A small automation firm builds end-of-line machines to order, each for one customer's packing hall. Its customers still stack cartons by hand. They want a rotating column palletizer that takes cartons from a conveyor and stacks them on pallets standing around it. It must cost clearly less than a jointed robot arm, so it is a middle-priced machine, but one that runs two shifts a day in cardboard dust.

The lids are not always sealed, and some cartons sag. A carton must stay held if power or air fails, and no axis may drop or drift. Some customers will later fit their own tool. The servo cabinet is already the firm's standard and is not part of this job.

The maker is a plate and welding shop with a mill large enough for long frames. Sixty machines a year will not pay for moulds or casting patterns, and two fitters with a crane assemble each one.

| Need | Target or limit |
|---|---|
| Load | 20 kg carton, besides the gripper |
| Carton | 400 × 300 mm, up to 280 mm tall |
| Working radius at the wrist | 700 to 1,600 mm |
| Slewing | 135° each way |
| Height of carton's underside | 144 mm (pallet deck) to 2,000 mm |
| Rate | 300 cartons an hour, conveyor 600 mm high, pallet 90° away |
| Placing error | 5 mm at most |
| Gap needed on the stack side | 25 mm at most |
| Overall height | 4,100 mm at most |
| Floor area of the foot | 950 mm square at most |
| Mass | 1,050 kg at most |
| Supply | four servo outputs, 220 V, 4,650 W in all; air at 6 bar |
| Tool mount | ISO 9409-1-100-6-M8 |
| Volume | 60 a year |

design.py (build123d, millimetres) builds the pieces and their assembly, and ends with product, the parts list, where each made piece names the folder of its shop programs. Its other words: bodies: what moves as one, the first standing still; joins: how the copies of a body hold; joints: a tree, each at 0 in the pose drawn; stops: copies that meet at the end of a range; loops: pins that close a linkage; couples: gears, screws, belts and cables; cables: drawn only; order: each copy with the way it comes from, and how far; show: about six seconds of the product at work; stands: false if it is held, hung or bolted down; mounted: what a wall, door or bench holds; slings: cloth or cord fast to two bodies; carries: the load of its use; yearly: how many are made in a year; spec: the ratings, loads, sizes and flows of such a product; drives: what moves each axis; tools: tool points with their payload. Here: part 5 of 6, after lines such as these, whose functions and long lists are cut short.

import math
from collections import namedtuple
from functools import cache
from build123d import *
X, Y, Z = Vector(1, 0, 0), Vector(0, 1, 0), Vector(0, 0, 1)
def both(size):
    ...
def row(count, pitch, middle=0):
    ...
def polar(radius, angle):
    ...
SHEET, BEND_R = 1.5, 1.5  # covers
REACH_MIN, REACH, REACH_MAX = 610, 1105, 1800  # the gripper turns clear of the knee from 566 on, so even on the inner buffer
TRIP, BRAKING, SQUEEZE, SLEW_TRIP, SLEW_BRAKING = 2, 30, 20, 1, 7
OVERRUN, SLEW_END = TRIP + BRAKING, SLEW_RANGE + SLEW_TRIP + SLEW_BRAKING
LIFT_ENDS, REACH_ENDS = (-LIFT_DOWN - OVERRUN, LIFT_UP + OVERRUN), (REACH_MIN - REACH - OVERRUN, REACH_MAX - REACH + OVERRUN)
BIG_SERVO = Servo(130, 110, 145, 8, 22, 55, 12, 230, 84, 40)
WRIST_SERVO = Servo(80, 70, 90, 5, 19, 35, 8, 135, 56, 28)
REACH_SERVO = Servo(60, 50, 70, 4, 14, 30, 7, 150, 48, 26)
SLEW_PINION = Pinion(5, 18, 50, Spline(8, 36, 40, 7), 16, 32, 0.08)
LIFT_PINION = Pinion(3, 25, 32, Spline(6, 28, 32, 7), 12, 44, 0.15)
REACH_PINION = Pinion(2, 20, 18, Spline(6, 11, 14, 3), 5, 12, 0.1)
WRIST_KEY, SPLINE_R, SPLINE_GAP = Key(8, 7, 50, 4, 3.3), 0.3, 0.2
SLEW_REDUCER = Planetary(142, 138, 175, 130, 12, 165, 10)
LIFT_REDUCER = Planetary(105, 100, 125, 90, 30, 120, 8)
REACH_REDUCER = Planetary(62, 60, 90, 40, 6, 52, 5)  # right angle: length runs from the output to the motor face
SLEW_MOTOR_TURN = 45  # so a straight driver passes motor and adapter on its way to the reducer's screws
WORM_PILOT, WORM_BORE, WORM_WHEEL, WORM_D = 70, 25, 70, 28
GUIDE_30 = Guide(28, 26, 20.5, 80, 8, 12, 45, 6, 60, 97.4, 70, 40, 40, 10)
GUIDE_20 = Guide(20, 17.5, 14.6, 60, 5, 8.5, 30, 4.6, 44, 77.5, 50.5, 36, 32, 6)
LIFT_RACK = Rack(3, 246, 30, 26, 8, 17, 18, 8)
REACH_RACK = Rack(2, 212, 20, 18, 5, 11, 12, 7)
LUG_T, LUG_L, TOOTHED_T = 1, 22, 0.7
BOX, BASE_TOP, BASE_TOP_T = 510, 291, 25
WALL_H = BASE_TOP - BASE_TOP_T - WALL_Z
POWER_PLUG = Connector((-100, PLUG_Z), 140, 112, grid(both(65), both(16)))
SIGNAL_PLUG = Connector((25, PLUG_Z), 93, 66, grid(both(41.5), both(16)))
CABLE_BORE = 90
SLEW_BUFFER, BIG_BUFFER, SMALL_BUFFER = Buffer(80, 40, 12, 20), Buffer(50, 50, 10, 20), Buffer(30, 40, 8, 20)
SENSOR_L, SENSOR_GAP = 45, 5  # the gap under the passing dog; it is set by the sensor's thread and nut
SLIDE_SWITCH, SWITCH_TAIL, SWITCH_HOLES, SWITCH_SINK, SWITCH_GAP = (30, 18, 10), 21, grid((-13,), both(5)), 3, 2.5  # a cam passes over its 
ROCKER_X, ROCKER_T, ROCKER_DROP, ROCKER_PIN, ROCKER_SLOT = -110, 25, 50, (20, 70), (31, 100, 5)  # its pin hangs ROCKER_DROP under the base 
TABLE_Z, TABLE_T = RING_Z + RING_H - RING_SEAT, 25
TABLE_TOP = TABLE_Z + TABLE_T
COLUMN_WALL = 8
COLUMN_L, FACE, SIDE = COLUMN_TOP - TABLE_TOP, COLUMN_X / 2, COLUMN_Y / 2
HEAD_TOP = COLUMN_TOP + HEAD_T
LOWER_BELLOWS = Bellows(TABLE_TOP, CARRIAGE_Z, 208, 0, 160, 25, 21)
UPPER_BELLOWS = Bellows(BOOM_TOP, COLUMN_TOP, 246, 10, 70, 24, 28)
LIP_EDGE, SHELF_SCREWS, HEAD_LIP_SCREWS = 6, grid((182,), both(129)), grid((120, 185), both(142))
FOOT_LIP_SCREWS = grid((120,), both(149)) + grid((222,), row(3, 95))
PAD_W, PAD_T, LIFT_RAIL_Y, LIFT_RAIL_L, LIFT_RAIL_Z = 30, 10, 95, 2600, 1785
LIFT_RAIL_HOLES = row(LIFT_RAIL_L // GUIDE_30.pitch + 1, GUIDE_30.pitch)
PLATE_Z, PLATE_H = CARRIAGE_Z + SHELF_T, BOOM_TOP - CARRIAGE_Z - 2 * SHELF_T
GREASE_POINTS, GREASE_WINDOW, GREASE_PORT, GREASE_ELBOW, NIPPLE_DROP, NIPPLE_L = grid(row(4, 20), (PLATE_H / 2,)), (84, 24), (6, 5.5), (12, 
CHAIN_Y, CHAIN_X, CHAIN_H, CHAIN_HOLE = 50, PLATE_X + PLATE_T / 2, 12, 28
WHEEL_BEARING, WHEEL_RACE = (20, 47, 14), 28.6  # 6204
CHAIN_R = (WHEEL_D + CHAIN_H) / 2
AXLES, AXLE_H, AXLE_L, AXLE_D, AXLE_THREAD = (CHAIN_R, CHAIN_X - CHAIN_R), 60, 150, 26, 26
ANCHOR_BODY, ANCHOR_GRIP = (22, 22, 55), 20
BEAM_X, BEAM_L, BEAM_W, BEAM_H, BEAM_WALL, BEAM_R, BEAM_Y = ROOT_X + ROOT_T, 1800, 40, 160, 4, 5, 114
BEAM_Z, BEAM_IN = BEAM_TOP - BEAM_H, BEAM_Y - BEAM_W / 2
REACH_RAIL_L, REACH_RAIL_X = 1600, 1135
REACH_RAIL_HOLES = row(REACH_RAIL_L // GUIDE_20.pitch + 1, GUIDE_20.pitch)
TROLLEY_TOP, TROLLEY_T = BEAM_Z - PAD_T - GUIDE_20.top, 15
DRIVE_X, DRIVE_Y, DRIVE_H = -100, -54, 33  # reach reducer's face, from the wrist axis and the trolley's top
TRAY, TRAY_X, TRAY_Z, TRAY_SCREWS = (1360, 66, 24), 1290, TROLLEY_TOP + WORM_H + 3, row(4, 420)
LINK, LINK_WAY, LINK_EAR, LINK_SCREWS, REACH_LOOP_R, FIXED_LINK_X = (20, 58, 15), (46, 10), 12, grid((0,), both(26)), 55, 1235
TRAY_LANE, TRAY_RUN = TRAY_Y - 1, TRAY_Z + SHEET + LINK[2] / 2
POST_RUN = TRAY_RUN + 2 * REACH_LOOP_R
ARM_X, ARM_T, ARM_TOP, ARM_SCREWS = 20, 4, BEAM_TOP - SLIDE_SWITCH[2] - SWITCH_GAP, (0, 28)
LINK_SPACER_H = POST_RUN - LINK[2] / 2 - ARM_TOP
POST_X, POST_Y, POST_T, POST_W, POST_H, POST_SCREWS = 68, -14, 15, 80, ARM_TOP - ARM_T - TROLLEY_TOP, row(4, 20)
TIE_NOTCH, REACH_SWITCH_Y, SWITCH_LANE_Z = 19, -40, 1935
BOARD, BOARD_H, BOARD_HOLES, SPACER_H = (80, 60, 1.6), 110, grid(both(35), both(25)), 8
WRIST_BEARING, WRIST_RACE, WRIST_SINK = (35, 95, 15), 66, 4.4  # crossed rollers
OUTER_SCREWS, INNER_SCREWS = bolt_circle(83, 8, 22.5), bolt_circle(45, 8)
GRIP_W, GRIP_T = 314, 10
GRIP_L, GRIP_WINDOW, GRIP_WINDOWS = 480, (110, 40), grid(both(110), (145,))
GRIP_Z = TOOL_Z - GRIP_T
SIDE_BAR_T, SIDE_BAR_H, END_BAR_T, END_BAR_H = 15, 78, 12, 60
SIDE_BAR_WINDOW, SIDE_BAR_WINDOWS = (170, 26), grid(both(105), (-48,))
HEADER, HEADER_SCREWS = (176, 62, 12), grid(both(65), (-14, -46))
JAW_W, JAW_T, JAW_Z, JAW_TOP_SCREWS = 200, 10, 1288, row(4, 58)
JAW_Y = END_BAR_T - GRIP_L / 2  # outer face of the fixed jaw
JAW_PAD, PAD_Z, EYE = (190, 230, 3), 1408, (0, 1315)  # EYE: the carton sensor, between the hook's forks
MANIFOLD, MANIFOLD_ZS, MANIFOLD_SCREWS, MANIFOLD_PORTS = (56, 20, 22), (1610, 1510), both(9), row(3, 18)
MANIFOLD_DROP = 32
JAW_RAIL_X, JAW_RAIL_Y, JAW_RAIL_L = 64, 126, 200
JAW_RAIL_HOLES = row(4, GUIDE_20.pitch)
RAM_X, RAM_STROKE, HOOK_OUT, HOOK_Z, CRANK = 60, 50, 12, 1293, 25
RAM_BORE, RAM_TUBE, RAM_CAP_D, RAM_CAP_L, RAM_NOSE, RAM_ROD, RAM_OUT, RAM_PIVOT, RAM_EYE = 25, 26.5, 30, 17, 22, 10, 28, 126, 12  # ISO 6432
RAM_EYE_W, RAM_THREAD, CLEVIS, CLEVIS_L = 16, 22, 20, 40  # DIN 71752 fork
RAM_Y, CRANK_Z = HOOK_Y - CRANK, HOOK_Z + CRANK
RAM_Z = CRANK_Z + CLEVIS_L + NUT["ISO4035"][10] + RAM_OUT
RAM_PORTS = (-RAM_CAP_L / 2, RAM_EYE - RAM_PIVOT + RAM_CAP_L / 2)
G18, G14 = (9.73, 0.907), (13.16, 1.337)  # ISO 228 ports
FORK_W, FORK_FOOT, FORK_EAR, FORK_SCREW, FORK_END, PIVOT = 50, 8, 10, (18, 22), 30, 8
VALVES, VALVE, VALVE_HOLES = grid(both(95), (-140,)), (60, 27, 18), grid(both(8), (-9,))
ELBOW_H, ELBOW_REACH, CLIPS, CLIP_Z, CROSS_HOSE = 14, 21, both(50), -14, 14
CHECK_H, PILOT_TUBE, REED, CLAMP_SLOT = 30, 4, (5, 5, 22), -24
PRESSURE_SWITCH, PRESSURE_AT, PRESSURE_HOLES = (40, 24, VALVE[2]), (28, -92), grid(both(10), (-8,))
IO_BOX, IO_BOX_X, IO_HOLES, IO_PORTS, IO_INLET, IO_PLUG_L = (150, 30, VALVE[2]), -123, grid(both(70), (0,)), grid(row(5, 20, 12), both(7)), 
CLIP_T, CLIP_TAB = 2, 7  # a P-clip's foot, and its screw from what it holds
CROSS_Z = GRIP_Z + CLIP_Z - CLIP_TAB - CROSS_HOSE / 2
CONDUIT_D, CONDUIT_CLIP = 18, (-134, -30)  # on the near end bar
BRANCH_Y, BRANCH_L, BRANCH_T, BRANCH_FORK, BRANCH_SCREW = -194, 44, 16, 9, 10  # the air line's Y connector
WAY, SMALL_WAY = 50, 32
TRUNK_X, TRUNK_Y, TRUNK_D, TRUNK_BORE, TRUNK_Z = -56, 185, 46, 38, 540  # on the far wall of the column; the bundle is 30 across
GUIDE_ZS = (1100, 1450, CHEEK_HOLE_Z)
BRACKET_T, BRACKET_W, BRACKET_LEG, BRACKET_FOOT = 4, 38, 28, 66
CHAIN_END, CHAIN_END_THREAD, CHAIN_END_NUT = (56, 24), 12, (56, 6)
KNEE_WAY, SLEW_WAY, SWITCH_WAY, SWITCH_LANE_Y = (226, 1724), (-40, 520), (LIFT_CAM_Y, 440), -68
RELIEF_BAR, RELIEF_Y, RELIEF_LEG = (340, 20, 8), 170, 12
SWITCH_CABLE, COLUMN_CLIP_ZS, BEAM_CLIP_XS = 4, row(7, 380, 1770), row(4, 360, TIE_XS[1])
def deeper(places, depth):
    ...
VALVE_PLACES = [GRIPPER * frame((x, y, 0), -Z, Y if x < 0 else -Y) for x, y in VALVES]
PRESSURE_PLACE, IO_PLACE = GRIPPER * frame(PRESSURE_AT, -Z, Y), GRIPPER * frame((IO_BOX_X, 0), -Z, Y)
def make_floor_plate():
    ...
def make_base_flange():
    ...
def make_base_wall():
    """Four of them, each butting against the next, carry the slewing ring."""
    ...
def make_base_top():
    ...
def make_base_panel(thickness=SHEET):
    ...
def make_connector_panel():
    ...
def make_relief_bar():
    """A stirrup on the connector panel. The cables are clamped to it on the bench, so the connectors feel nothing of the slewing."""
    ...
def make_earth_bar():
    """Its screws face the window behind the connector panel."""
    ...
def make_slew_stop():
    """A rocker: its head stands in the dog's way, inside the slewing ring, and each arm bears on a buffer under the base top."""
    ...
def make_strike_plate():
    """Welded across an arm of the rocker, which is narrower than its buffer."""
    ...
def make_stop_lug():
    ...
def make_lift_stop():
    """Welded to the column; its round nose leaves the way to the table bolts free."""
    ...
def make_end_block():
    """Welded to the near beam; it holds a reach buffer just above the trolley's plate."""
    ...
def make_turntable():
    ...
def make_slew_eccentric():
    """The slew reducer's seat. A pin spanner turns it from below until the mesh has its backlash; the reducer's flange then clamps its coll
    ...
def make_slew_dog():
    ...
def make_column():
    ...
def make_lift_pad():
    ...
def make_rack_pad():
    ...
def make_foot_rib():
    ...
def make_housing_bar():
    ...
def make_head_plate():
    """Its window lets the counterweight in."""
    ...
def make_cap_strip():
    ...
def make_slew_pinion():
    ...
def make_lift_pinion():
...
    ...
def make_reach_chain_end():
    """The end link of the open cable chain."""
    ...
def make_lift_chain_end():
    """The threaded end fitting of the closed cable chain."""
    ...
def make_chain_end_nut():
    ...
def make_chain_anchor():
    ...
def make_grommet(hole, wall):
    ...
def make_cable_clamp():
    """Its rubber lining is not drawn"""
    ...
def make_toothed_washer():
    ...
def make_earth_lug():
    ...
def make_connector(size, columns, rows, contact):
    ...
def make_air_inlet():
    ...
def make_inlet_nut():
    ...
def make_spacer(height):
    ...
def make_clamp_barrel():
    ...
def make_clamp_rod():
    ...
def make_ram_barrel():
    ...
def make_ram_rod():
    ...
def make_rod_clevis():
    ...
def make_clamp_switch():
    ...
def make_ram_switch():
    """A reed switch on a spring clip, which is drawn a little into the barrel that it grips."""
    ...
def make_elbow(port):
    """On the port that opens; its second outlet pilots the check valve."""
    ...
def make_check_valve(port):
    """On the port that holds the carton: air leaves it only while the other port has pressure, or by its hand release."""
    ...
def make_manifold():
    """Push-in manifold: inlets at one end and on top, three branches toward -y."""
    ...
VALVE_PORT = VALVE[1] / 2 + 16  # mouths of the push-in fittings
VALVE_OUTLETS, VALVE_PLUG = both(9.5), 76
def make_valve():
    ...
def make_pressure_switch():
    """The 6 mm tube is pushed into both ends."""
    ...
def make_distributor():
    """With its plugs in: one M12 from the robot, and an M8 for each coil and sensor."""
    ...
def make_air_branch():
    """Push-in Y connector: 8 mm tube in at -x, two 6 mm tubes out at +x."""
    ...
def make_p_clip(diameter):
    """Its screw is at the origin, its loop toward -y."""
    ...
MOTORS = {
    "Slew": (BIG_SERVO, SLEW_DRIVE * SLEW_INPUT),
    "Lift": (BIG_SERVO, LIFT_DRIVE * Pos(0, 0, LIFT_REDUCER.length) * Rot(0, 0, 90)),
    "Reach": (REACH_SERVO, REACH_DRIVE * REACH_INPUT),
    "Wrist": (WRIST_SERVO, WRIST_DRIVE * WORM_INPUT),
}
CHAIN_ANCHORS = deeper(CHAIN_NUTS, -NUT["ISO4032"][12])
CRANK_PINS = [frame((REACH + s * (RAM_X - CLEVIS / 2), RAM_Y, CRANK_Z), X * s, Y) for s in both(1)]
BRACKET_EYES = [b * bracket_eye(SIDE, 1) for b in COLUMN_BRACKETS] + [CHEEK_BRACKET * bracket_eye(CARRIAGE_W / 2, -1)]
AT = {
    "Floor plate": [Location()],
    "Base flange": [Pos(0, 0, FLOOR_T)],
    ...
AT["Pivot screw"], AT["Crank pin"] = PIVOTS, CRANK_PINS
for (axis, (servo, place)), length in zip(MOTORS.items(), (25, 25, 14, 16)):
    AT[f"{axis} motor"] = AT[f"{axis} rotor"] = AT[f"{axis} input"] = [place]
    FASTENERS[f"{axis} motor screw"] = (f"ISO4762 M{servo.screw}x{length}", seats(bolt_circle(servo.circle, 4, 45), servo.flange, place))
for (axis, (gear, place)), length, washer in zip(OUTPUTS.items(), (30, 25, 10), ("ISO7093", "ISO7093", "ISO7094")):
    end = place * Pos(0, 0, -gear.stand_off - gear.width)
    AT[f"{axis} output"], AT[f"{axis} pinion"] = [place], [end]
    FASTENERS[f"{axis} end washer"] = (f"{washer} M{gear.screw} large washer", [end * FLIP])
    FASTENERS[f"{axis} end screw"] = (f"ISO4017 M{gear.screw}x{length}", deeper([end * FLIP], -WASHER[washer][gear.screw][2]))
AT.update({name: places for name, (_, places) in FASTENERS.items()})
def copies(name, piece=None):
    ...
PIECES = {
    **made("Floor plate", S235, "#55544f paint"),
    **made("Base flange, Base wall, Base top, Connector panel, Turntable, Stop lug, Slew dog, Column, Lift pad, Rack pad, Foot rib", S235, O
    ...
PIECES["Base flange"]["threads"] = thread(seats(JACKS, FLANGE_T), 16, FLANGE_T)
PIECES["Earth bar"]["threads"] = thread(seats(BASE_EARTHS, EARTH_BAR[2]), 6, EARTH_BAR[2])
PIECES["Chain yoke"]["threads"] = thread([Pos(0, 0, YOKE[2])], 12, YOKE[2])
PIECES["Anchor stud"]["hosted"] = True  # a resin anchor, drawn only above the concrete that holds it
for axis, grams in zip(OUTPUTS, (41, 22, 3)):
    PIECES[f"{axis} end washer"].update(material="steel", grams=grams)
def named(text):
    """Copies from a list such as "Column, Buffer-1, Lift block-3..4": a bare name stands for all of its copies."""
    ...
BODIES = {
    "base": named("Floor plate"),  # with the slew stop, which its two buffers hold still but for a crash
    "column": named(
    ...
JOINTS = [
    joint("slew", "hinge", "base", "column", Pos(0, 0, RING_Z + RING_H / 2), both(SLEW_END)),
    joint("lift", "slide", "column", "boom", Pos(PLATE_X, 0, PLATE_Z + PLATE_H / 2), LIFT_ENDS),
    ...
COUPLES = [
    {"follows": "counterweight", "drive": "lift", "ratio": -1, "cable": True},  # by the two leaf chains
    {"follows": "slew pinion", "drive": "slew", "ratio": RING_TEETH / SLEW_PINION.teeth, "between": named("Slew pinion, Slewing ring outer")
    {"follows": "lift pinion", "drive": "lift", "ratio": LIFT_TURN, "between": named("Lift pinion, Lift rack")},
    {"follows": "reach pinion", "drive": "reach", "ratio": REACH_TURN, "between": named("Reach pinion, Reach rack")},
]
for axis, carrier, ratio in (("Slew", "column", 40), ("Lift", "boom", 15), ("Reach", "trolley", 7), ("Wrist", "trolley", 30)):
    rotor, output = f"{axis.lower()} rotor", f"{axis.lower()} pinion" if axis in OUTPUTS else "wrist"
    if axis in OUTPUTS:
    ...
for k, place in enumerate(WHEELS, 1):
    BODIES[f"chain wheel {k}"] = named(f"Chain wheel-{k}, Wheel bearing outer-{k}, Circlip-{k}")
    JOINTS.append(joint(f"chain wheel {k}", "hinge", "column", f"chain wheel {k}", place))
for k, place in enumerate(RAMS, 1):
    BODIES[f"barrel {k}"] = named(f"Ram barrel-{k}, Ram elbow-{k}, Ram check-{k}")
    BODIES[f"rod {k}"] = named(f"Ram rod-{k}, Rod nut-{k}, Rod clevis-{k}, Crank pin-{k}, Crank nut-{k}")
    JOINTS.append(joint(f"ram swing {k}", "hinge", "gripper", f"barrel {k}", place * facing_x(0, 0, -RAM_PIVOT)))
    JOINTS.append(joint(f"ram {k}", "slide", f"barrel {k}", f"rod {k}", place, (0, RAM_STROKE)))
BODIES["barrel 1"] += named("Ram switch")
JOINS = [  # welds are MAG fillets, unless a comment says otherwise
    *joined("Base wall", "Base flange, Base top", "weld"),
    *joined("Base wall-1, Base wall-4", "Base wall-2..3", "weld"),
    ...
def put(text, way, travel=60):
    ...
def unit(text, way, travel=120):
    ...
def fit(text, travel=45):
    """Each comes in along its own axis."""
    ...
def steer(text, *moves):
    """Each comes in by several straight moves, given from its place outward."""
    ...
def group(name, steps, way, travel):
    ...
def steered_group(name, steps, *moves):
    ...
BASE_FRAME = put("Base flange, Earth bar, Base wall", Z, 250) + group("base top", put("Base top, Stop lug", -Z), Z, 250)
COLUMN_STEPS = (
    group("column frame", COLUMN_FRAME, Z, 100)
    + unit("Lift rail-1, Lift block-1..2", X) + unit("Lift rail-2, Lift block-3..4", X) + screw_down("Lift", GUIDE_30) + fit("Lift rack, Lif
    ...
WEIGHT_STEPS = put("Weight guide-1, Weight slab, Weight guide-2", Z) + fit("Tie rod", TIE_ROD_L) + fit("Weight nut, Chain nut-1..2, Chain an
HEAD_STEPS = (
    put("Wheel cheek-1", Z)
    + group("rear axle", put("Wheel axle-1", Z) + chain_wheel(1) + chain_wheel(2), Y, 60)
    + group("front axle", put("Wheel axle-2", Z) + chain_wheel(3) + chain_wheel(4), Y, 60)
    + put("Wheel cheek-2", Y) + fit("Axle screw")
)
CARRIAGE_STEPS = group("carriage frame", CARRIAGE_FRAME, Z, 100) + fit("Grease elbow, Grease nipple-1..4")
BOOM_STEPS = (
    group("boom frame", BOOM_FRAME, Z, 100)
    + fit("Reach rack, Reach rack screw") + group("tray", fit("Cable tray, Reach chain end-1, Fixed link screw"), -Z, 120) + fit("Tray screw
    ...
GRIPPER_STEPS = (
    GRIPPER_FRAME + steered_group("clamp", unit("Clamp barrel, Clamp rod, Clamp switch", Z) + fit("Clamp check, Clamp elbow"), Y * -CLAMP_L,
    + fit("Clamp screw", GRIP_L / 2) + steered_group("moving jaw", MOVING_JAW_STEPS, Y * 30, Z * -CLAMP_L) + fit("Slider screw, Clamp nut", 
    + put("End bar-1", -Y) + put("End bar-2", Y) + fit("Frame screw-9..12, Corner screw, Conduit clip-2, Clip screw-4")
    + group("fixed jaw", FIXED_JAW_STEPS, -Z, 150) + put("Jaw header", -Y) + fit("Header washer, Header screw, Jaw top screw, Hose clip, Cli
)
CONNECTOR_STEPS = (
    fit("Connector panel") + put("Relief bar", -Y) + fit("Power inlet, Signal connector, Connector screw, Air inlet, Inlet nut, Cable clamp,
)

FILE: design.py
# The counterweight is lowered on its two chains onto the lock screw, which then takes the carriage too. The screw is stowed once the chains are hung.
ORDER = (
    put("Floor plate", Z) + fit("Anchor stud, Anchor washer, Anchor nut", 80)
    + group("base frame", BASE_FRAME, Z, 100) + fit("Bore grommet-1, Toothed washer-1..3, Earth lug-1..3, Earth screw-1..3", 60)
    + steer("Limit switch, Switch nut-1..2, Slew buffer", Z * -WALL_H / 2, X * -BOX / 2)
    + steered_group("rocker", put("Slew stop, Strike plate", Z), Z * -97, Y * -BOX)
    + steer("Stop pin", X * 95, Z * -60, X * BOX / 2) + steer("Stop nut", X * -30, Z * -60, X * -BOX / 4)
    + fit("Flange washer, Flange bolt, Jack nut, Jack screw", 70)
    + unit("Slewing ring outer, Slewing ring inner", Z) + fit("Ring bolt, Grease nipple-5..6", 100)
    + group("column", COLUMN_STEPS, Z, 150) + fit("Table bolt, Big buffer, Access plug")
    + group("counterweight", WEIGHT_STEPS, Z, 1750) + group("head", HEAD_STEPS, Z, 100) + fit("Wheel cheek screw")
    + group("carriage", CARRIAGE_STEPS, X, 100) + fit("Lift block screw, Root dowel")
    + group("boom", BOOM_STEPS, X, 150) + steer("Root bolt", X * 60, Z * -PLATE_H) + fit("Chain stud, Chain nut-3..4, Chain anchor-3..4")
    + fit("Lock nut, Lock screw") + group("gripper", GRIPPER_STEPS, -Z, 60) + fit("Tool screw", 150)
    + fit("Cable bracket, Cheek bracket, Bracket screw, Bracket grommet, Column grommet") + fit("Lift chain end, Chain end nut, Small grommet", 20)
    + put("Lower bellows, Upper bellows", X, 160) + fit("Bellows screw", 6.5) + fit("Lip screw", 15)
    + put("Knee cover", X, 250) + fit("Knee screw, Knee grommet")
    + group("boom shell", put("Boom side-1, Boom cover, Boom side-2", Y), Z, 240) + fit("Boom cover screw")
    + put("Top cap", Z, 240) + put("Far skirt", Y, 300) + put("Near skirt", -Y, 300)
    + group("rear housing", put("Rear housing, Housing side, Pinion guard", X, 260), -X, 260)
    + fit("Cap screw, Skirt screw, Housing screw") + fit("Base panel", 30)
    + steered_group("connectors", CONNECTOR_STEPS, Y * 20, Z * 50, Y * 100) + fit("Panel screw")
)


# ================================================================ chains, cables and hoses
def lay(diameter, legs, radius=None, finish="black rubber"):
    """A line through the corners of its legs, (body, points), each corner rounded."""
    corners = [(body, Vector(point)) for body, points in legs for point in points]
    points = [point for _, point in corners]
    ways = [(b - a).normalized() for a, b in zip(points, points[1:])]
    wanted = [0] + [(radius or 4 * diameter) * math.tan(math.radians(a.get_angle(b)) / 2) for a, b in zip(ways, ways[1:])] + [0]
    room = [min(1, (b - a).length / max(u + v, 1e-6)) for a, b, u, v in zip(points, points[1:], wanted, wanted[1:])]
    through = [(corners[0][0], points[0], ways[0])]
    for k in range(1, len(points) - 1):
        cut = wanted[k] * min(room[k - 1], room[k])
        through += [(corners[k][0], points[k] - ways[k - 1] * cut, ways[k - 1]), (corners[k][0], points[k] + ways[k] * cut, ways[k])]
    through.append((corners[-1][0], points[-1], ways[-1]))
    kept = through[:1]
    for body, point, way in through[1:]:
        if (point - kept[-1][1]).length > 0.5:
            kept.append((body, point, way))
        elif body != kept[-1][0] and len(kept) > 1:  # the crown of a loop that rolls between two bodies belongs to neither
            kept.pop()
    return {"d": diameter, "finish": finish, "through": [[body, list(point), list(way)] for body, point, way in kept]}


def strand(legs, offset):
    """The legs of one cable that runs beside a bundle's middle line."""
    corners = [(body, Vector(point)) for body, points in legs for point in points]
    ways = [(b[1] - a[1]).normalized() for a, b in zip(corners, corners[1:])]
    beside = [(corners[0][0], [corners[0][1] + offset])]
    for (body, point), before, after in zip(corners[1:], ways, ways[1:] + ways[-1:]):
        mitre = offset - before * (offset.dot(before + after) / before.dot(before + after))
        beside.append((body, [point + mitre]))
        offset = mitre - after * mitre.dot(after)
    return beside


def spot(place, x=0, y=0, z=0):
    return (place * Pos(x, y, z)).position


def at_wrist(*points):
    return [(REACH + x, y, z) for x, y, z in points]


def side_by_side(diameters, gap):
    """The middles of cables that lie in a row about 0."""
    edge = -(sum(diameters) + gap * (len(diameters) - 1)) / 2
    return [edge + sum(diameters[:k]) + k * gap + d / 2 for k, d in enumerate(diameters)]


def spliced(first, *others):
    """One cable from lengths that meet end to end."""
    return {**first, "through": first["through"] + [point for other in others for point in other["through"][1:]]}


def end_of(cable, end=-1):
    return Vector(cable["through"][end][1])


BIG_POWER, SMALL_POWER, ENCODER, SIGNAL, AIR, EARTH, LEAD = 13, 7, 6, 6, 8, 4, 3  # diameters
PLUGS = {axis: [spot(place * mouth) for mouth in servo_plugs(servo)] for axis, (servo, place) in MOTORS.items()}
POWER_IN, SIGNAL_IN, AIR_IN = [spot(AT[name][0], z=-back) for name, back in (("Power inlet", 16), ("Signal connector", 16), ("Air inlet", 22))]
POWER_ROW = [POWER_IN + X * x for x in side_by_side(2 * [BIG_POWER, ENCODER] + 2 * [SMALL_POWER, ENCODER], 1)]  # slew, lift, reach, wrist
SIGNAL_ROW = [SIGNAL_IN + X * x for x in row(6, 8)]
LUGS = [spot(place, LUG_L, 0, 3) for place in AT["Earth lug"]]
SWITCH_TAILS = [spot(place, -SWITCH_TAIL, 0, 4) for place in AT["Slide switch"]]
FIXED_END, MOVING_END = [spot(eye, z=CHAIN_END[1]) for eye in BRACKET_EYES[2:]]
LOOP_R = (MOVING_END.X - FIXED_END.X) / 2
LOOP_RISE = Z * ((SQUEEZE - LIFT_ENDS[0]) / 2 + 35 + LOOP_R)
TRAY_CROWN = REACH + (REACH_ENDS[1] + SQUEEZE) / 2 + ARM_X + LINK[0] + 15 + REACH_LOOP_R
# Between the clamps and the column the cables make one loose turn round the base's floor: 1.7 m take the slew, under 100 degrees a metre.
COIL, COIL_Z, COIL_R = 200, 72, 100
SLACK = [("base", [(COIL, -20, 140), (COIL, -COIL, 110), (-COIL, -COIL, COIL_Z), (-COIL, COIL, COIL_Z), (0, COIL, COIL_Z), (0, 0, COIL_Z), (0, 0, BASE_TOP - 60)])]
RISE = [("base", [SLACK[0][1][-1]]), ("column", [(0, 0, TRUNK_Z), (0, TRUNK_Y + 10, TRUNK_Z), (0, TRUNK_Y + 10, TRUNK_Z + 180), (FIXED_END.X, TRUNK_Y, GUIDE_ZS[0] - 60), FIXED_END])]
LOOP = [("column", [FIXED_END, FIXED_END + LOOP_RISE]), ("boom", [MOVING_END + LOOP_RISE, MOVING_END])]
DROP = [("boom", [MOVING_END, (MOVING_END.X, TRUNK_Y, KNEE_WAY[1]), (KNEE_WAY[0], TRUNK_Y + 5, KNEE_WAY[1]), (KNEE_WAY[0], BEAM_Y, KNEE_WAY[1])])]


def through_base(diameter, source, offset):
    """From a connector or lug through its clamp and round the slack turn, to its place in the bundle under the slewing ring."""
    coil = strand([("base", SLACK[0][1][::-1])], Vector(offset))[::-1]
    start, x = coil[0][1][0], Vector(source[-1]).X
    feed = [*source, (x, RELIEF_Y - 65 + x / 8, POWER_IN.Z), start + (start - coil[1][1][0]).normalized() * 50, start]
    return spliced(lay(diameter, [("base", feed)]), lay(diameter, coil, COIL_R))


def column_cable(diameter, source, offset, *points):
    base = through_base(diameter, source, offset)
    return spliced(base, lay(diameter, [("base", [end_of(base)]), ("column", [(*offset, TABLE_TOP + 10), *points])]))


def trunk_cable(diameter, source, angle, *points):
    """On up the column, over the lift loop and into the knee. Nine lie round the lift's power cable, each at its angle.
    In the points beyond the knee, None keeps a coordinate as it is there."""
    lengths = [through_base(diameter, source, (0, 0) if angle is None else polar((BIG_POWER + AIR + 1) / 2, angle))]
    for legs, radius in ((RISE, 4 * BIG_POWER), (LOOP, 2 * LOOP_R), (DROP, 4 * BIG_POWER)):
        lengths.append(lay(diameter, strand(legs, end_of(lengths[-1]) - Vector(legs[0][1][0])), radius))
    knee = end_of(lengths[-1])
    onward = [[here if value is None else value for here, value in zip(knee, point)] for point in points]
    return spliced(*lengths, lay(diameter, [("boom", [knee, *onward])]))


IN_CHAIN = [SIGNAL, SMALL_POWER, ENCODER, SMALL_POWER, ENCODER, AIR]  # from the near side: signals, reach, wrist, air
DESCENT_X = ARM_X - 28


def trolley_cable(k, source, *points):
    """One of the six that go on beside the lift motor, through tray and cable chain, and down and across behind the chain arm.
    The points on the trolley are given from the wrist axis; None is the height at which this cable crosses."""
    diameter, y = IN_CHAIN[k], TRAY_LANE + side_by_side(IN_CHAIN, 1)[k]
    lane, mouth, crossing = (70 + 9 * (k // 2), TRAY_RUN + 9 * (k % 2) - 2), TRAY_X - TRAY[0] / 2, POST_RUN - 44 - 9 * k
    fixed, moving = (FIXED_LINK_X, y, TRAY_RUN), (REACH + ARM_X, y, POST_RUN)
    onward = [(DESCENT_X, y, POST_RUN), (DESCENT_X, y, None), (DESCENT_X, points[0][1], None), *points]
    return spliced(
        trunk_cable(diameter, source, 40 * k, (None, lane[0], None), (None, *lane), (mouth - 40, *lane), (mouth + 60, y, TRAY_RUN), fixed),
        lay(diameter, [("boom", [fixed, (TRAY_CROWN, y, TRAY_RUN)]), ("trolley", [(TRAY_CROWN, y, POST_RUN), moving])], REACH_LOOP_R),
        lay(diameter, [("trolley", [moving] + at_wrist(*[(u, v, crossing if z is None else z) for u, v, z in onward]))]),
    )


def hose(diameter, *legs):
    return lay(diameter, [(body, at_wrist(*points)) for body, points in legs], 6 * diameter)


def in_conduit(diameter, offset):
    return lay(diameter, strand(CONDUIT, Vector(offset)), CONDUIT_R)


def from_wrist(place, x=0, y=0, z=0):
    return spot(place, x, y, z) - X * REACH


TERMINAL_X = POST_X + POST_T + SPACER_H + BOARD[2] + 4
TERMINAL_ZS = [TROLLEY_TOP + BOARD_H + z for z in both(BOARD[1] / 2 - 2)]
CHAIN_TOP = HEAD_TOP + AXLE_H + CHAIN_R
CHAIN_ENDS = [spot(place, z=ANCHOR_BODY[2]) for place in CHAIN_ANCHORS]
# The ties that bundle the cables and hold them to the post, the brackets and the gripper are not drawn
CABLES = [
    # Two LH0823 leaf chains between their anchors, drawn as lines without their links
    *[
        lay(CHAIN_H, [("boom", [front]), ("column", [(CHAIN_X, front.Y, CHAIN_TOP), (0, front.Y, CHAIN_TOP)]), ("counterweight", [rear])], CHAIN_R, "blackened steel")
        for rear, front in zip(CHAIN_ENDS[:2], CHAIN_ENDS[2:])
    ],
    lay(TRUNK_D, LOOP, 2 * LOOP_R, "black plastic"),  # the closed cable chain between its end fittings, drawn as a line
    *[  # the open cable chain between its end links, drawn as its two side bands
        lay(3, [("boom", [(FIXED_LINK_X + LINK[0] / 2, TRAY_LANE + y, TRAY_RUN), (TRAY_CROWN, TRAY_LANE + y, TRAY_RUN)]),
                ("trolley", [(TRAY_CROWN, TRAY_LANE + y, POST_RUN), (REACH + ARM_X + LINK[0], TRAY_LANE + y, POST_RUN)])], REACH_LOOP_R, "black plastic")
        for _, y in LINK_SCREWS
    ],
    trolley_cable(0, [SIGNAL_ROW[5]], (50, -62, None), (TERMINAL_X, -62, ARM_TOP - 14), (TERMINAL_X, POST_Y, ARM_TOP - 14), (TERMINAL_X, POST_Y, TERMINAL_ZS[1])),
]
# Motors: each one's power cable, then its encoder cable
LOW_RUN = TROLLEY_TOP + 82  # over the reach motor and under the lift motor
for k, diameter in enumerate((BIG_POWER, ENCODER)):
    slew, lift, reach, wrist = (mouths[k] for mouths in PLUGS.values())
    reach, wrist, y, z = reach - X * REACH, wrist - X * REACH, SLEW_WAY[0] + (4, -7)[k], SLEW_WAY[1] + 2
    x = slew.X + slew.Y - y
    CABLES += [
        column_cable(diameter, [POWER_ROW[k]], ((0, -22), (11, -20))[k], (11 * k, y, z), (x, y, z), (x, y, slew.Z), slew),
        trunk_cable(diameter, [POWER_ROW[2 + k]], (None, 240)[k], (None, 66 - 6 * k, None), (None, 76 + 12 * k, lift.Z), (lift.X, 76 + 12 * k, lift.Z), lift),
        trolley_cable(1 + k, [POWER_ROW[4 + k]], (-150, -80, None), (reach.X + 70, -80, LOW_RUN + 3 - 7 * k), (reach.X, reach.Y, LOW_RUN), reach),
        trolley_cable(3 + k, [POWER_ROW[6 + k]], (-90, -80, None), (-165, -76, LOW_RUN + 5 - 7 * k), (wrist.X, -76, wrist.Z + 3), wrist),
    ]
# Protective earth: from the inlet to the base, and from the base past the bearings to the column and to the boom
to_boom, supply, to_column, on_column, on_boom = LUGS
earth_in, earth_way = POWER_IN - Z * 12, (SLEW_WAY[0] - 2, SLEW_WAY[1] - 8)
CABLES += [{**wire, "finish": "green plastic"} for wire in (
    lay(EARTH, [("base", [earth_in, (supply.X, supply.Y, earth_in.Z), supply])]),
    column_cable(EARTH, [to_column, (to_column.X, to_column.Y, POWER_IN.Z)], (-11, -16), (-11, *earth_way), (-125, *earth_way), (-125, on_column.Y, on_column.Z), on_column),
    trunk_cable(EARTH, [to_boom, (to_boom.X, to_boom.Y, POWER_IN.Z)], 280, (None, 70, None), on_boom + Y * 20, on_boom),
)]
# Limit switches: slew, lift, and the two of the reach in series
for source, place in zip(SIGNAL_ROW[1::-1], AT["Limit switch"]):
    tail = spot(place, z=-SENSOR_L)
    CABLES.append(lay(SWITCH_CABLE, [("base", [source, (source.X, 140, source.Z), (source.X, 90, tail.Z - 70), tail - Z * 70, tail])]))
lower, upper, inner, outer = SWITCH_TAILS
(y, z), lane = SWITCH_WAY, (3 - BEAM_IN, SWITCH_LANE_Z)
CABLES += [
    column_cable(SWITCH_CABLE, [SIGNAL_ROW[2]], (18, -6), (18, -6, z), (60, y + 3, z), (FACE + 20, y + 3, z), (FACE + 10, y + 3, z + 35), lower - Z * 15, lower),
    column_cable(
        SWITCH_CABLE, [SIGNAL_ROW[3]], (16, -12), (16, -12, z), (56, y - 4, z), (FACE + 20, y - 4, z), (FACE + 3, SWITCH_LANE_Y, z + 55),
        (FACE + 3, SWITCH_LANE_Y, upper.Z - 70), upper - Z * 20, upper,
    ),
    trunk_cable(SWITCH_CABLE, [SIGNAL_ROW[4]], 320, (None, lane[0], None), (None, *lane), (inner.X - 60, *lane), (inner.X - 3, lane[0], inner.Z - 2), inner),
    lay(SWITCH_CABLE, [("boom", [inner, (inner.X + 3, lane[0], inner.Z - 2), (inner.X + 60, *lane), (outer.X - 60, *lane), (outer.X, lane[0], outer.Z - 2), outer])]),
]
# Grease lines from the four nipples in the boom's root to the lift blocks
for elbow, block in zip(AT["Grease elbow"], AT["Lift block"]):
    start, bend = (spot(elbow, GREASE_ELBOW[0] + out, 0, GREASE_ELBOW[1]) for out in (0, 20))
    union = spot(block, -GUIDE_30.block_l / 2 - NIPPLE_L, 0, GUIDE_30.top - NIPPLE_DROP)
    CABLES.append(lay(4, [("boom", [start, bend, (union.X, union.Y, bend.Z), union])], finish="white plastic"))
# The conduit from the trolley to the gripper, and the gripper's own hoses and leads
FRONT, UNDER, VALVE_Z = -GRIP_L / 2 - HEADER[2] - CROSS_HOSE / 2 - 1, GRIP_Z - SIDE_BAR_H - 14, GRIP_Z - VALVE[2] / 2
(VALVE_X, VALVE_Y), OUTSIDE, WINDOW_Z = VALVES[1], GRIP_W / 2 + SPACER_H + BRANCH_T / 2, GRIP_Z + SIDE_BAR_WINDOWS[0][1]
HOSE_Y, PORT_Y = JAW_Y - MANIFOLD[2] / 2, RAM_Y - RAM_CAP_D / 2 - ELBOW_H
NOSE_PORT, REAR_PORT = [RAM_Z - z for z in RAM_PORTS]
OUT_A, OUT_B = [z - MANIFOLD_DROP for z in MANIFOLD_ZS]
MANIFOLD_FEEDS = [
    [(-52, HOSE_Y, MANIFOLD_ZS[0] + 6), (-MANIFOLD[0] / 2, HOSE_Y, MANIFOLD_ZS[0] + 6)],
    [(0, HOSE_Y - 12, OUT_A - 12), (0, HOSE_Y, MANIFOLD_ZS[1] + 25), (0, HOSE_Y, MANIFOLD_ZS[1] + MANIFOLD[1] / 2)],
]
UPPER_END, LOWER_END = [from_wrist(clip, 0, -CONDUIT_D / 2 - CLIP_TAB, CONDUIT_D / 2 + 1) for clip in AT["Conduit clip"]]
CONDUIT_R, WRAP_R, SLEEVE_D = 200, 3 * CROSS_HOSE, 16
CONDUIT = [  # 900 mm lie free between its two clips, enough for half a turn of the wrist either way
    ("trolley", at_wrist(UPPER_END + Y * 20, UPPER_END - Y * 10, UPPER_END - Y * 90, (-225, -380, 1716))),
    ("gripper", at_wrist((-312, -545, 1700), (-318, -560, 1592), (-235, -410, 1600), LOWER_END - X * 58, LOWER_END - X * 6, LOWER_END + X * 8)),
]
SLEEVE = [("gripper", at_wrist((-132, -190, UNDER), (-138, FRONT, UNDER), (-88, FRONT, OUT_A + 8)))]  # wraps the lines to the fixed jaw's front
BRANCH_IN, BRANCH_OUT = row(2, BRANCH_L, BRANCH_Y)
IO_PLUGS = [from_wrist(IO_PLACE, *port, IO_BOX[2] + IO_PLUG_L) for port in [*IO_PORTS, (IO_INLET, 0)]]


def sleeved(diameter, offset, before, *after):
    """A hose or lead that goes round the frame's corner in the sleeve."""
    inside = lay(diameter, strand(SLEEVE, Vector(offset[0], 0, offset[1])), 3 * SLEEVE_D)
    (_, start, way_in), (_, end, way_out) = inside["through"][0], inside["through"][-1]
    start, end = Vector(start) - X * REACH, Vector(end) - X * REACH
    return spliced(
        hose(diameter, ("gripper", [*before, start - Vector(way_in) * 22, start])), inside, hose(diameter, ("gripper", [end, end + Vector(way_out) * 20]), *after)
    )


def from_port(k, y):
    """A lead's first corners: down from its plug on the distributor, and along the frame to that y."""
    plug = IO_PLUGS[k]
    level = plug.Z - 15 - 4 * (k // 2)
    return [plug, (plug.X, plug.Y, level), (plug.X, y, level)]


def lead_up(k, end):
    """To a coil or switch under the gripper's plate."""
    corners = from_port(k, end.Y)
    return hose(LEAD, ("gripper", [*corners, (end.X, end.Y, corners[-1][2]), end]))


air, signals = in_conduit(AIR, X * -3), in_conduit(SIGNAL, X * 4)
(air_top, air_mouth), (top, mouth) = [[end_of(line, end) - X * REACH for end in (0, -1)] for line in (air, signals)]
foot, gap_y = TERMINAL_ZS[0] - 32, DRIVE_Y - 5  # both pass between the reach reducer and its rack
coils = [from_wrist(valve, x, 0, VALVE[2]) for valve in VALVE_PLACES[::-1] for x in both(VALVE_PLUG - 10)]
CABLES += [
    lay(CONDUIT_D, CONDUIT, CONDUIT_R),
    lay(SLEEVE_D, SLEEVE, 3 * SLEEVE_D),
    spliced(  # one tube from the air inlet to the Y connector
        trolley_cable(
            5, [AIR_IN, AIR_IN - Y * 14, (SIGNAL_IN.X - 34, RELIEF_Y + 20, AIR_IN.Z)],
            (-45, -78, None), (-100, -68, LOW_RUN), (air_top.X, gap_y, LOW_RUN), (air_top.X, gap_y, air_top.Z), air_top,
        ),
        air,
        hose(AIR, ("gripper", [air_mouth, air_mouth + X * 12, (-88, FRONT, CROSS_Z), (0, FRONT, CROSS_Z)])),
        lay(AIR, [("gripper", at_wrist((0, FRONT, CROSS_Z), (OUTSIDE, FRONT, CROSS_Z), (OUTSIDE, BRANCH_IN, CROSS_Z)))], WRAP_R),
    ),
    lay(CROSS_HOSE, [("gripper", at_wrist((-76, FRONT, CROSS_Z), (OUTSIDE, FRONT, CROSS_Z), (OUTSIDE, BRANCH_IN - 2, CROSS_Z)))], WRAP_R),  # its spiral wrap
    lay(CROSS_HOSE + 8, [("gripper", at_wrist(*[(x, FRONT - 4, CROSS_Z) for x in both(20)]))]),  # the taped lap between its two clips
    hose(6, ("gripper", [(OUTSIDE, BRANCH_OUT, CROSS_Z + BRANCH_FORK), (OUTSIDE, BRANCH_OUT + 5, CROSS_Z + BRANCH_FORK), (OUTSIDE + 3, VALVE_Y, VALVE_Z),
                         (OUTSIDE - 20, VALVE_Y, VALVE_Z), (VALVE_X + VALVE_PORT, VALVE_Y, VALVE_Z)])),
    hose(6, ("gripper", [(OUTSIDE, BRANCH_OUT, CROSS_Z - BRANCH_FORK), (OUTSIDE, -84, WINDOW_Z), (-OUTSIDE - 3, -84, WINDOW_Z), (-OUTSIDE - 3, VALVE_Y, VALVE_Z),
                         (20 - OUTSIDE, VALVE_Y, VALVE_Z), (-VALVE_X - VALVE_PORT, VALVE_Y, VALVE_Z)])),
    spliced(  # from the junction board to the distributor
        lay(SIGNAL, [("trolley", at_wrist(
            (TERMINAL_X, POST_Y, TERMINAL_ZS[0]), (TERMINAL_X, POST_Y, foot), (TERMINAL_X + 4, -52, foot), (TERMINAL_X + 4, -62, foot + 54),
            (-20, -66, LOW_RUN + 4), (-70, -66, LOW_RUN - 6), (top.X, gap_y, LOW_RUN - 7), (top.X, gap_y, top.Z), top,
        ))]),
        signals,
        hose(SIGNAL, ("gripper", [mouth, mouth + X * 20, (mouth.X + 20, mouth.Y, UNDER + 6), (IO_BOX_X, IO_INLET, UNDER + 6), IO_PLUGS[-1]])),
    ),
    *[lead_up(k, end) for k, end in zip((0, 1, 4, 5), coils)],
    lead_up(3, from_wrist(PRESSURE_PLACE, 0, 5, PRESSURE_SWITCH[2])),
    sleeved(LEAD, (5, 0), from_port(7, -120), ("gripper", [
        (-30, FRONT - 8, OUT_A - 10), (33, FRONT - 8, OUT_A - 18), (33, PORT_Y - 18, OUT_B - 3),  # then down outside the rams' hoses
        (EYE[0], PORT_Y - 18, EYE[1]), (EYE[0], JAW_Y + JAW_T - SENSOR_L, EYE[1]),
    ])),
]
for k, s in enumerate(both(1)):
    outlet, barrel = VALVE_Y + VALVE_OUTLETS[k], f"barrel {k + 1}"
    nose = from_wrist(AT["Ram elbow"][k], ELBOW_REACH, 0, ELBOW_H)
    sag = [nose + (X - Z) * 42, (42, PORT_Y, NOSE_PORT - 45), (24, PORT_Y + 15, NOSE_PORT + 5)] if s < 0 else [(18, PORT_Y, NOSE_PORT)]
    clamp_reed, ram_reed = from_wrist(AT["Clamp switch"][k], 0, -REED[1] / 2), from_wrist(AT["Ram switch"][k], -RAM_TUBE / 2 - REED[0])
    to_reed, beside = from_port((2, 9)[k], clamp_reed.Y), ram_reed.X - 15 - 4 * k
    CABLES += [
        sleeved(6, (0, -3.5 * s), [(VALVE_PORT - VALVE_X, outlet, VALVE_Z), (-36, outlet, VALVE_Z), (-36, outlet, 1650), (-100, outlet, UNDER)], ("gripper", MANIFOLD_FEEDS[k])),
        hose(6, ("gripper", [(18 * s, HOSE_Y, OUT_A), (18 * s, HOSE_Y, OUT_A - 25), (18 * s, PORT_Y + 10, OUT_A - 25), (28 * s, PORT_Y, OUT_A + 25)]),
             (barrel, [(RAM_X * s, PORT_Y, OUT_A + 15), (RAM_X * s, PORT_Y, REAR_PORT + ELBOW_REACH)])),
        hose(6, (barrel, [nose]), ("gripper", [*sag, (18 * k, HOSE_Y, OUT_B - 25), (18 * k, HOSE_Y, OUT_B)])),
        hose(LEAD, ("gripper", [*to_reed, (-90, *to_reed[-1][1:]), clamp_reed - X * 20, clamp_reed])),
        hose(LEAD, ("gripper", [*from_port(6 + 2 * k, -120), (beside - 22, JAW_Y, OUT_A), (beside, RAM_Y, OUT_A - 40)]), ("barrel 1", [(beside, RAM_Y, ram_reed.Z), ram_reed])),
    ]
# The clamp's two hoses, the one that shuts it through the pressure switch, and each cylinder's pilot tube
(opens, opens_bend), (shuts, shuts_bend) = [
    [from_wrist(AT[name][0], ELBOW_REACH + out, 0, ELBOW_H) for out in (0, length)] for name, length in (("Clamp elbow", 40), ("Clamp check", 19))
]
switch_in, switch_out = [from_wrist(PRESSURE_PLACE, x, 0, PRESSURE_SWITCH[2] / 2) for x in both(PRESSURE_SWITCH[0] / 2)]
to_open, to_shut = [Vector(VALVE_X - VALVE_PORT, VALVE_Y + y, VALVE_Z) for y in VALVE_OUTLETS]
CABLES += [
    hose(6, ("gripper", [to_open, (opens_bend.X, to_open.Y, VALVE_Z), opens_bend, opens])),
    hose(6, ("gripper", [to_shut, (switch_in.X, to_shut.Y, VALVE_Z), switch_in])),
    hose(6, ("gripper", [switch_out, (switch_out.X, shuts_bend.Y, VALVE_Z), shuts_bend, shuts])),
]
for body, elbow, check in zip(("gripper", "barrel 1", "barrel 2"), AT["Clamp elbow"] + AT["Ram elbow"], AT["Clamp check"] + AT["Ram check"]):
    crown = CHECK_H + 3 * PILOT_TUBE + 1
    CABLES.append(lay(PILOT_TUBE, [(body, [spot(elbow, z=CHECK_H), spot(elbow, z=crown), spot(check, z=crown), spot(check, z=CHECK_H)])]))

if __name__ == "__main__":
    assembly = Compound(children=[
        *copies("Floor plate", make_floor_plate()),  # Floor plate
        *copies("Base flange", make_base_flange()),  # Base flange
        *copies("Base wall", make_base_wall()),  # Base wall
        *copies("Base top", make_base_top()),  # Base top
        *copies("Base panel", make_base_panel()),  # Base panel
        *copies("Connector panel", make_connector_panel()),  # Connector panel
        *copies("Power inlet", make_connector(POWER_PLUG, 12, 3, 4)),  # Power inlet
        *copies("Signal connector", make_connector(SIGNAL_PLUG, 7, 6, 2.5)),  # Signal connector
        *copies("Toothed washer", make_toothed_washer()),  # Toothed washer
        *copies("Earth lug", make_earth_lug()),  # Earth lug
        *copies("Earth bar", make_earth_bar()),  # Earth bar
        *copies("Bore grommet", make_grommet(CABLE_BORE, TABLE_T)),  # Bore grommet
        *copies("Air inlet", make_air_inlet()),  # Air inlet
        *copies("Inlet nut", make_inlet_nut()),  # Inlet nut
        *copies("Slew stop", make_slew_stop()),  # Slew stop
        *copies("Strike plate", make_strike_plate()),  # Strike plate
        *copies("Stop lug", make_stop_lug()),  # Stop lug
        *copies("Stop pin", make_shoulder_screw(*ROCKER_PIN)),  # Stop pin
        *copies("Slew buffer", make_buffer(SLEW_BUFFER)),  # Slew buffer
        *copies("Lift stop", make_lift_stop()),  # Lift stop
        *copies("End block", make_end_block()),  # End block
        *copies("Big buffer", make_buffer(BIG_BUFFER)),  # Big buffer
        *copies("Buffer", make_buffer(SMALL_BUFFER)),  # Buffer
        *copies("Limit switch", make_sensor()),  # Limit switch
        *copies("Slide switch", make_slide_switch()),  # Slide switch
        *copies("Slewing ring outer", make_geared_ring()),  # Slewing ring outer
        *copies("Slewing ring inner", make_inner_ring()),  # Slewing ring inner
        *copies("Turntable", make_turntable()),  # Turntable
        *copies("Slew dog", make_slew_dog()),  # Slew dog
        *copies("Slew eccentric", make_slew_eccentric()),  # Slew eccentric
        *copies("Access plug", make_access_plug()),  # Access plug
        *copies("Column", make_column()),  # Column
        *copies("Lift pad", make_lift_pad()),  # Lift pad
        *copies("Rack pad", make_rack_pad()),  # Rack pad
        *copies("Foot rib", make_foot_rib()),  # Foot rib
        *copies("Housing bar", make_housing_bar()),  # Housing bar
        *copies("Head plate", make_head_plate()),  # Head plate
        *copies("Cap strip", make_cap_strip()),  # Cap strip
        *copies("Lift rail", make_rail(GUIDE_30, LIFT_RAIL_L, LIFT_RAIL_HOLES)),  # Lift rail
        *copies("Lift block", make_block(GUIDE_30)),  # Lift block
        *copies("Lift rack", make_rack(LIFT_RACK)),  # Lift rack
        *copies("Far skirt", make_far_skirt()),  # Far skirt
        *copies("Near skirt", make_near_skirt()),  # Near skirt
        *copies("Rear housing", make_rear_housing()),  # Rear housing
        *copies("Housing side", make_housing_side()),  # Housing side
        *copies("Pinion guard", make_pinion_guard()),  # Pinion guard
        *copies("Top cap", make_top_cap()),  # Top cap

        *copies("Lower bellows", make_bellows(LOWER_BELLOWS, FOOT_LIP_SCREWS, SHELF_SCREWS)),  # Lower bellows
        *copies("Upper bellows", make_bellows(UPPER_BELLOWS, SHELF_SCREWS, HEAD_LIP_SCREWS)),  # Upper bellows
        *copies("Cable bracket", make_cable_bracket()),  # Cable bracket
        *copies("Cheek bracket", make_cheek_bracket()),  # Cheek bracket
        *copies("Lift chain end", make_lift_chain_end()),  # Lift chain end
        *copies("Chain end nut", make_chain_end_nut()),  # Chain end nut
        *copies("Bracket grommet", make_grommet(WAY, BRACKET_T)),  # Bracket grommet
        *copies("Column grommet", make_grommet(WAY, COLUMN_WALL)),  # Column grommet
        *copies("Small grommet", make_grommet(SMALL_WAY, COLUMN_WALL)),  # Small grommet
        *copies("Knee grommet", make_grommet(WAY, SHEET)),  # Knee grommet
        *copies("Cable clip", make_p_clip(SWITCH_CABLE)),  # Cable clip
        *copies("Relief bar", make_relief_bar()),  # Relief bar
        *copies("Cable clamp", make_cable_clamp()),  # Cable clamp
        *copies("Weight slab", make_weight_slab()),  # Weight slab
        *copies("Weight guide", make_weight_guide()),  # Weight guide
        *copies("Chain anchor", make_chain_anchor()),  # Chain anchor
        *copies("Wheel cheek", make_wheel_cheek()),  # Wheel cheek
        *copies("Wheel axle", make_wheel_axle()),  # Wheel axle
        *copies("Wheel spacer", make_wheel_spacer()),  # Wheel spacer
        *copies("Chain wheel", make_chain_wheel()),  # Chain wheel
        *copies("Wheel bearing outer", make_bearing_outer(WHEEL_BEARING, WHEEL_RACE)),  # Wheel bearing outer
        *copies("Wheel bearing inner", make_bearing_inner(WHEEL_BEARING, WHEEL_RACE)),  # Wheel bearing inner
        *copies("Circlip", make_circlip()),  # Circlip
        *copies("Carriage plate", make_carriage_plate()),  # Carriage plate
        *copies("Carriage cheek", make_carriage_cheek()),  # Carriage cheek
        *copies("Lower shelf", make_lower_shelf()),  # Lower shelf
        *copies("Upper shelf", make_upper_shelf()),  # Upper shelf
        *copies("Lift striker", make_lift_striker()),  # Lift striker
        *copies("Lift cam", make_lift_cam()),  # Lift cam
        *copies("Grease nipple", make_grease_nipple()),  # Grease nipple
        *copies("Grease elbow", make_grease_elbow()),  # Grease elbow
        *copies("Chain yoke", make_chain_yoke()),  # Chain yoke
        *copies("Root plate", make_root_plate()),  # Root plate
        *copies("Near beam", make_near_beam()),  # Near beam
        *copies("Far beam", make_far_beam()),  # Far beam
        *copies("Knee brace", make_knee_brace()),  # Knee brace
        *copies("Boom tie", make_boom_tie()),  # Boom tie
        *copies("Tip plate", make_tip_plate()),  # Tip plate
        *copies("Reach pad", make_reach_pad()),  # Reach pad
        *copies("Rack strip", make_rack_strip()),  # Rack strip
        *copies("Reach rail", make_rail(GUIDE_20, REACH_RAIL_L, REACH_RAIL_HOLES)),  # Reach rail
        *copies("Reach block", make_block(GUIDE_20)),  # Reach block
        *copies("Reach rack", make_rack(REACH_RACK)),  # Reach rack
        *copies("Cable tray", make_cable_tray()),  # Cable tray
        *copies("Knee cover", make_knee_cover()),  # Knee cover
        *copies("Boom cover", make_boom_cover()),  # Boom cover
        *copies("Boom side", make_boom_side()),  # Boom side
        *copies("Trolley plate", make_trolley_plate()),  # Trolley plate
        *copies("Drive bracket", make_drive_bracket()),  # Drive bracket
        *copies("Trolley post", make_trolley_post()),  # Trolley post
        *copies("Trolley dog", make_trolley_dog()),  # Trolley dog
        *copies("Chain arm", make_chain_arm()),  # Chain arm
        *copies("Reach chain end", make_reach_chain_end()),  # Reach chain end
        *copies("Link spacer", make_spacer(LINK_SPACER_H)),  # Link spacer
        *copies("Board spacer", make_spacer(SPACER_H)),  # Board spacer
        *copies("Junction board", make_junction_board()),  # Junction board
        *copies("Slew reducer", make_planetary_case(SLEW_REDUCER, SLEW_PINION, turn=SLEW_MOTOR_TURN)),  # Slew reducer
        *copies("Lift reducer", make_planetary_case(LIFT_REDUCER, LIFT_PINION, tapped=True)),  # Lift reducer
        *copies("Reach reducer", make_angle_case()),  # Reach reducer
        *copies("Wrist reducer", make_worm_case()),  # Wrist reducer
        *copies("Wrist output", make_worm_wheel()),  # Wrist output
        *copies("Wrist housing", make_wrist_housing()),  # Wrist housing
        *copies("Wrist bearing outer", make_bearing_outer(WRIST_BEARING, WRIST_RACE, OUTER_SCREWS)),  # Wrist bearing outer
        *copies("Wrist bearing inner", make_bearing_inner(WRIST_BEARING, WRIST_RACE, INNER_SCREWS)),  # Wrist bearing inner
        *copies("Wrist shaft", make_wrist_shaft()),  # Wrist shaft
        *copies("Wrist key", make_key(WRIST_KEY)),  # Wrist key
        *copies("Gripper plate", make_gripper_plate()),  # Gripper plate
        *copies("Tool spigot", make_tool_spigot()),  # Tool spigot
        *copies("Side bar", make_side_bar()),  # Side bar
        *copies("End bar", make_end_bar()),  # End bar
        *copies("Jaw header", make_jaw_header()),  # Jaw header
        *copies("Fixed jaw", make_fixed_jaw()),  # Fixed jaw
        *copies("Moving jaw", make_moving_jaw()),  # Moving jaw
        *copies("Jaw pad", make_jaw_pad()),  # Jaw pad
        *copies("Jaw slider", make_jaw_slider()),  # Jaw slider
        *copies("Jaw rib", make_jaw_rib()),  # Jaw rib
        *copies("Jaw rail", make_rail(GUIDE_20, JAW_RAIL_L, JAW_RAIL_HOLES)),  # Jaw rail
        *copies("Jaw block", make_block(GUIDE_20)),  # Jaw block
        *copies("Clamp bracket", make_clamp_bracket()),  # Clamp bracket
        *copies("Clamp barrel", make_clamp_barrel()),  # Clamp barrel
        *copies("Clamp rod", make_clamp_rod()),  # Clamp rod
        *copies("Clamp elbow", make_elbow(G14)),  # Clamp elbow
        *copies("Clamp check", make_check_valve(G14)),  # Clamp check
        *copies("Clamp switch", make_clamp_switch()),  # Clamp switch
        *copies("Pressure switch", make_pressure_switch()),  # Pressure switch
        *copies("Distributor", make_distributor()),  # Distributor
        *copies("Hose plate", make_hose_plate()),  # Hose plate
        *copies("Manifold", make_manifold()),  # Manifold
        *copies("Hose clip", make_p_clip(CROSS_HOSE)),  # Hose clip
        *copies("Conduit clip", make_p_clip(CONDUIT_D)),  # Conduit clip
        *copies("Air branch", make_air_branch()),  # Air branch
        *copies("Branch spacer", make_spacer(SPACER_H)),  # Branch spacer
        *copies("Carton sensor", make_sensor()),  # Carton sensor
        *copies("Valve", make_valve()),  # Valve
        *copies("Ram fork", make_ram_fork()),  # Ram fork
        *copies("Hook fork", make_hook_fork()),  # Hook fork
        *copies("Ram barrel", make_ram_barrel()),  # Ram barrel
        *copies("Ram rod", make_ram_rod()),  # Ram rod
        *copies("Ram elbow", make_elbow(G18)),  # Ram elbow
        *copies("Ram check", make_check_valve(G18)),  # Ram check
        *copies("Ram switch", make_ram_switch()),  # Ram switch
        *copies("Rod clevis", make_rod_clevis()),  # Rod clevis
        *copies("Hook lever", make_hook_lever()),  # Hook lever
        *copies("Pivot bush", make_bush(PIVOT)),  # Pivot bush
        *copies("Crank bush", make_bush(RAM_ROD)),  # Crank bush
        *copies("Hook", make_hook()),  # Hook
        *copies("Pivot screw", make_shoulder_screw(PIVOT, FORK_W)),  # Pivot screw
        *copies("Crank pin", make_shoulder_screw(RAM_ROD, CLEVIS)),  # Crank pin
        *copies("Slew motor", make_servo_case(BIG_SERVO)),  # Slew motor
        *copies("Slew rotor", make_servo_rotor(BIG_SERVO)),  # Slew rotor
        *copies("Slew input", make_input_hub(BIG_SERVO, SUN, sun_reach(SLEW_REDUCER))),  # Slew input
        *copies("Lift motor", make_servo_case(BIG_SERVO)),  # Lift motor
        *copies("Lift rotor", make_servo_rotor(BIG_SERVO)),  # Lift rotor
        *copies("Lift input", make_input_hub(BIG_SERVO, SUN, sun_reach(LIFT_REDUCER))),  # Lift input
        *copies("Reach motor", make_servo_case(REACH_SERVO)),  # Reach motor
        *copies("Reach rotor", make_servo_rotor(REACH_SERVO)),  # Reach rotor
        *copies("Reach input", make_input_hub(REACH_SERVO, SUN, sun_reach(REACH_REDUCER))),  # Reach input
        *copies("Wrist motor", make_servo_case(WRIST_SERVO)),  # Wrist motor
        *copies("Wrist rotor", make_servo_rotor(WRIST_SERVO)),  # Wrist rotor
        *copies("Wrist input", make_input_hub(WRIST_SERVO, WORM_D, WORM_REACH)),  # Wrist input
        *copies("Slew output", make_output_shaft(SLEW_REDUCER, SLEW_PINION)),  # Slew output
        *copies("Slew pinion", make_slew_pinion()),  # Slew pinion
        *copies("Lift output", make_output_shaft(LIFT_REDUCER, LIFT_PINION)),  # Lift output
        *copies("Lift pinion", make_lift_pinion()),  # Lift pinion
        *copies("Reach output", make_output_shaft(REACH_REDUCER, REACH_PINION)),  # Reach output
        *copies("Reach pinion", make_reach_pinion()),  # Reach pinion
        *copies("Anchor stud"),  # Anchor stud
        *copies("Anchor washer"),  # Anchor washer
        *copies("Anchor nut"),  # Anchor nut
        *copies("Flange washer"),  # Flange washer
        *copies("Flange bolt"),  # Flange bolt
        *copies("Jack screw"),  # Jack screw
        *copies("Jack nut"),  # Jack nut
        *copies("Earth screw"),  # Earth screw
        *copies("Panel screw"),  # Panel screw
        *copies("Connector screw"),  # Connector screw
        *copies("Switch nut"),  # Switch nut
        *copies("Switch screw"),  # Switch screw
        *copies("Stop nut"),  # Stop nut
        *copies("Lock screw"),  # Lock screw
        *copies("Lock nut"),  # Lock nut
        *copies("Ring bolt"),  # Ring bolt
        *copies("Table bolt"),  # Table bolt
        *copies("Slew reducer screw"),  # Slew reducer screw
        *copies("Lift rail screw"),  # Lift rail screw
        *copies("Lift rack screw"),  # Lift rack screw
        *copies("Bracket screw"),  # Bracket screw
        *copies("Skirt screw"),  # Skirt screw
        *copies("Housing screw"),  # Housing screw
        *copies("Cap screw"),  # Cap screw
        *copies("Lip screw"),  # Lip screw
        *copies("Bellows screw"),  # Bellows screw
        *copies("Tie rod"),  # Tie rod
        *copies("Chain stud"),  # Chain stud
        *copies("Chain nut"),  # Chain nut
        *copies("Weight nut"),  # Weight nut
        *copies("Axle screw"),  # Axle screw
        *copies("Wheel cheek screw"),  # Wheel cheek screw
        *copies("Lift block screw"),  # Lift block screw
        *copies("Root dowel"),  # Root dowel
        *copies("Root bolt"),  # Root bolt
        *copies("Lift reducer screw"),  # Lift reducer screw
        *copies("Reach rail screw"),  # Reach rail screw
        *copies("Reach rack screw"),  # Reach rack screw
        *copies("Tray screw"),  # Tray screw
        *copies("Cable clamp screw"),  # Cable clamp screw
        *copies("Cable clip screw"),  # Cable clip screw
        *copies("Knee screw"),  # Knee screw
        *copies("Boom cover screw"),  # Boom cover screw
        *copies("Reach block screw"),  # Reach block screw
        *copies("Drive bracket screw"),  # Drive bracket screw
        *copies("Reach reducer screw"),  # Reach reducer screw
        *copies("Post screw"),  # Post screw
        *copies("Dog screw"),  # Dog screw
        *copies("Arm screw"),  # Arm screw
        *copies("Fixed link screw"),  # Fixed link screw
        *copies("Moving link screw"),  # Moving link screw
        *copies("Board screw"),  # Board screw
        *copies("Wrist reducer screw"),  # Wrist reducer screw
        *copies("Outer ring screw"),  # Outer ring screw
        *copies("Inner ring screw"),  # Inner ring screw
        *copies("Tool dowel"),  # Tool dowel
        *copies("Tool screw"),  # Tool screw
        *copies("Frame screw"),  # Frame screw
        *copies("Jaw top screw"),  # Jaw top screw
        *copies("Branch screw"),  # Branch screw
        *copies("Corner screw"),  # Corner screw
        *copies("Valve screw"),  # Valve screw
        *copies("Jaw rail screw"),  # Jaw rail screw
        *copies("Slider screw"),  # Slider screw
        *copies("Rib screw"),  # Rib screw
        *copies("Jaw screw"),  # Jaw screw
        *copies("Clamp screw"),  # Clamp screw
        *copies("Clamp nut"),  # Clamp nut
        *copies("Header washer"),  # Header washer
        *copies("Header screw"),  # Header screw
        *copies("Clip screw"),  # Clip screw
        *copies("Hose plate screw"),  # Hose plate screw
        *copies("Manifold screw"),  # Manifold screw
        *copies("Fork screw"),  # Fork screw
        *copies("Hook screw"),  # Hook screw
        *copies("Pivot nut"),  # Pivot nut
        *copies("Crank nut"),  # Crank nut
        *copies("Rod nut"),  # Rod nut
        *copies("Slew motor screw"),  # Slew motor screw
        *copies("Lift motor screw"),  # Lift motor screw
        *copies("Reach motor screw"),  # Reach motor screw
        *copies("Wrist motor screw"),  # Wrist motor screw
        *copies("Slew end washer"),  # Slew end washer
        *copies("Slew end screw"),  # Slew end screw
        *copies("Lift end washer"),  # Lift end washer
        *copies("Lift end screw"),  # Lift end screw
        *copies("Reach end washer"),  # Reach end washer
        *copies("Reach end screw"),  # Reach end screw
    ])

product = {
    "name": "Rotating column palletizer",
    "yearly": 60,
    "pieces": PIECES,
    "bodies": BODIES,
    "joins": JOINS,
    "joints": JOINTS,
    "couples": COUPLES,
    "loops": [{"between": [f"rod {k}", "hook"], "at": list(pin.position), "axis": list(X)} for k, pin in enumerate(deeper(CRANK_PINS, -CLEVIS / 2), 1)],
    "stops": [
        {"joint": "slew", "at": -SLEW_END, "between": named("Slew dog, Slew stop")},
        {"joint": "slew", "at": SLEW_END, "between": named("Slew dog, Slew stop")},
        {"joint": "lift", "at": LIFT_ENDS[0], "between": named("Lower shelf, Big buffer-1")},
        {"joint": "lift", "at": LIFT_ENDS[1], "between": named("Upper shelf, Big buffer-2")},
        {"joint": "reach", "at": REACH_ENDS[0], "between": named("Trolley dog-1, Buffer-1")},
        {"joint": "reach", "at": REACH_ENDS[1], "between": named("Trolley dog-2, Buffer-2")},
    ],
    "slings": [["Lower bellows-1", "column", "boom"], ["Upper bellows-1", "column", "boom"]],
    "drives": [
        {"joint": "slew", "by": named("Slew motor, Slew rotor"), "rated": 1200, "peak": 2200, "speed": 60, "brake": True},
        {"joint": "lift", "by": named("Lift motor, Lift rotor"), "rated": 2800, "peak": 6000, "speed": 600, "brake": True},
        {"joint": "reach", "by": named("Reach motor, Reach rotor"), "rated": 400, "peak": 1100, "speed": 800, "brake": True},
        {"joint": "wrist", "by": named("Wrist motor, Wrist rotor"), "rated": 50, "peak": 84, "speed": 120},
        {"joint": "clamp", "by": named("Clamp barrel, Clamp rod"), "rated": 570, "peak": 630, "speed": 200},  # it pulls to clamp
        {"joint": "hook", "by": named("Ram barrel-1, Ram rod-1"), "rated": 12, "peak": 14, "speed": 180},  # both rams together, on one valve
    ],
    "tools": [{"on": "Gripper plate-1", "at": [REACH, 0, PAD_Z], "payload_kg": 20}],
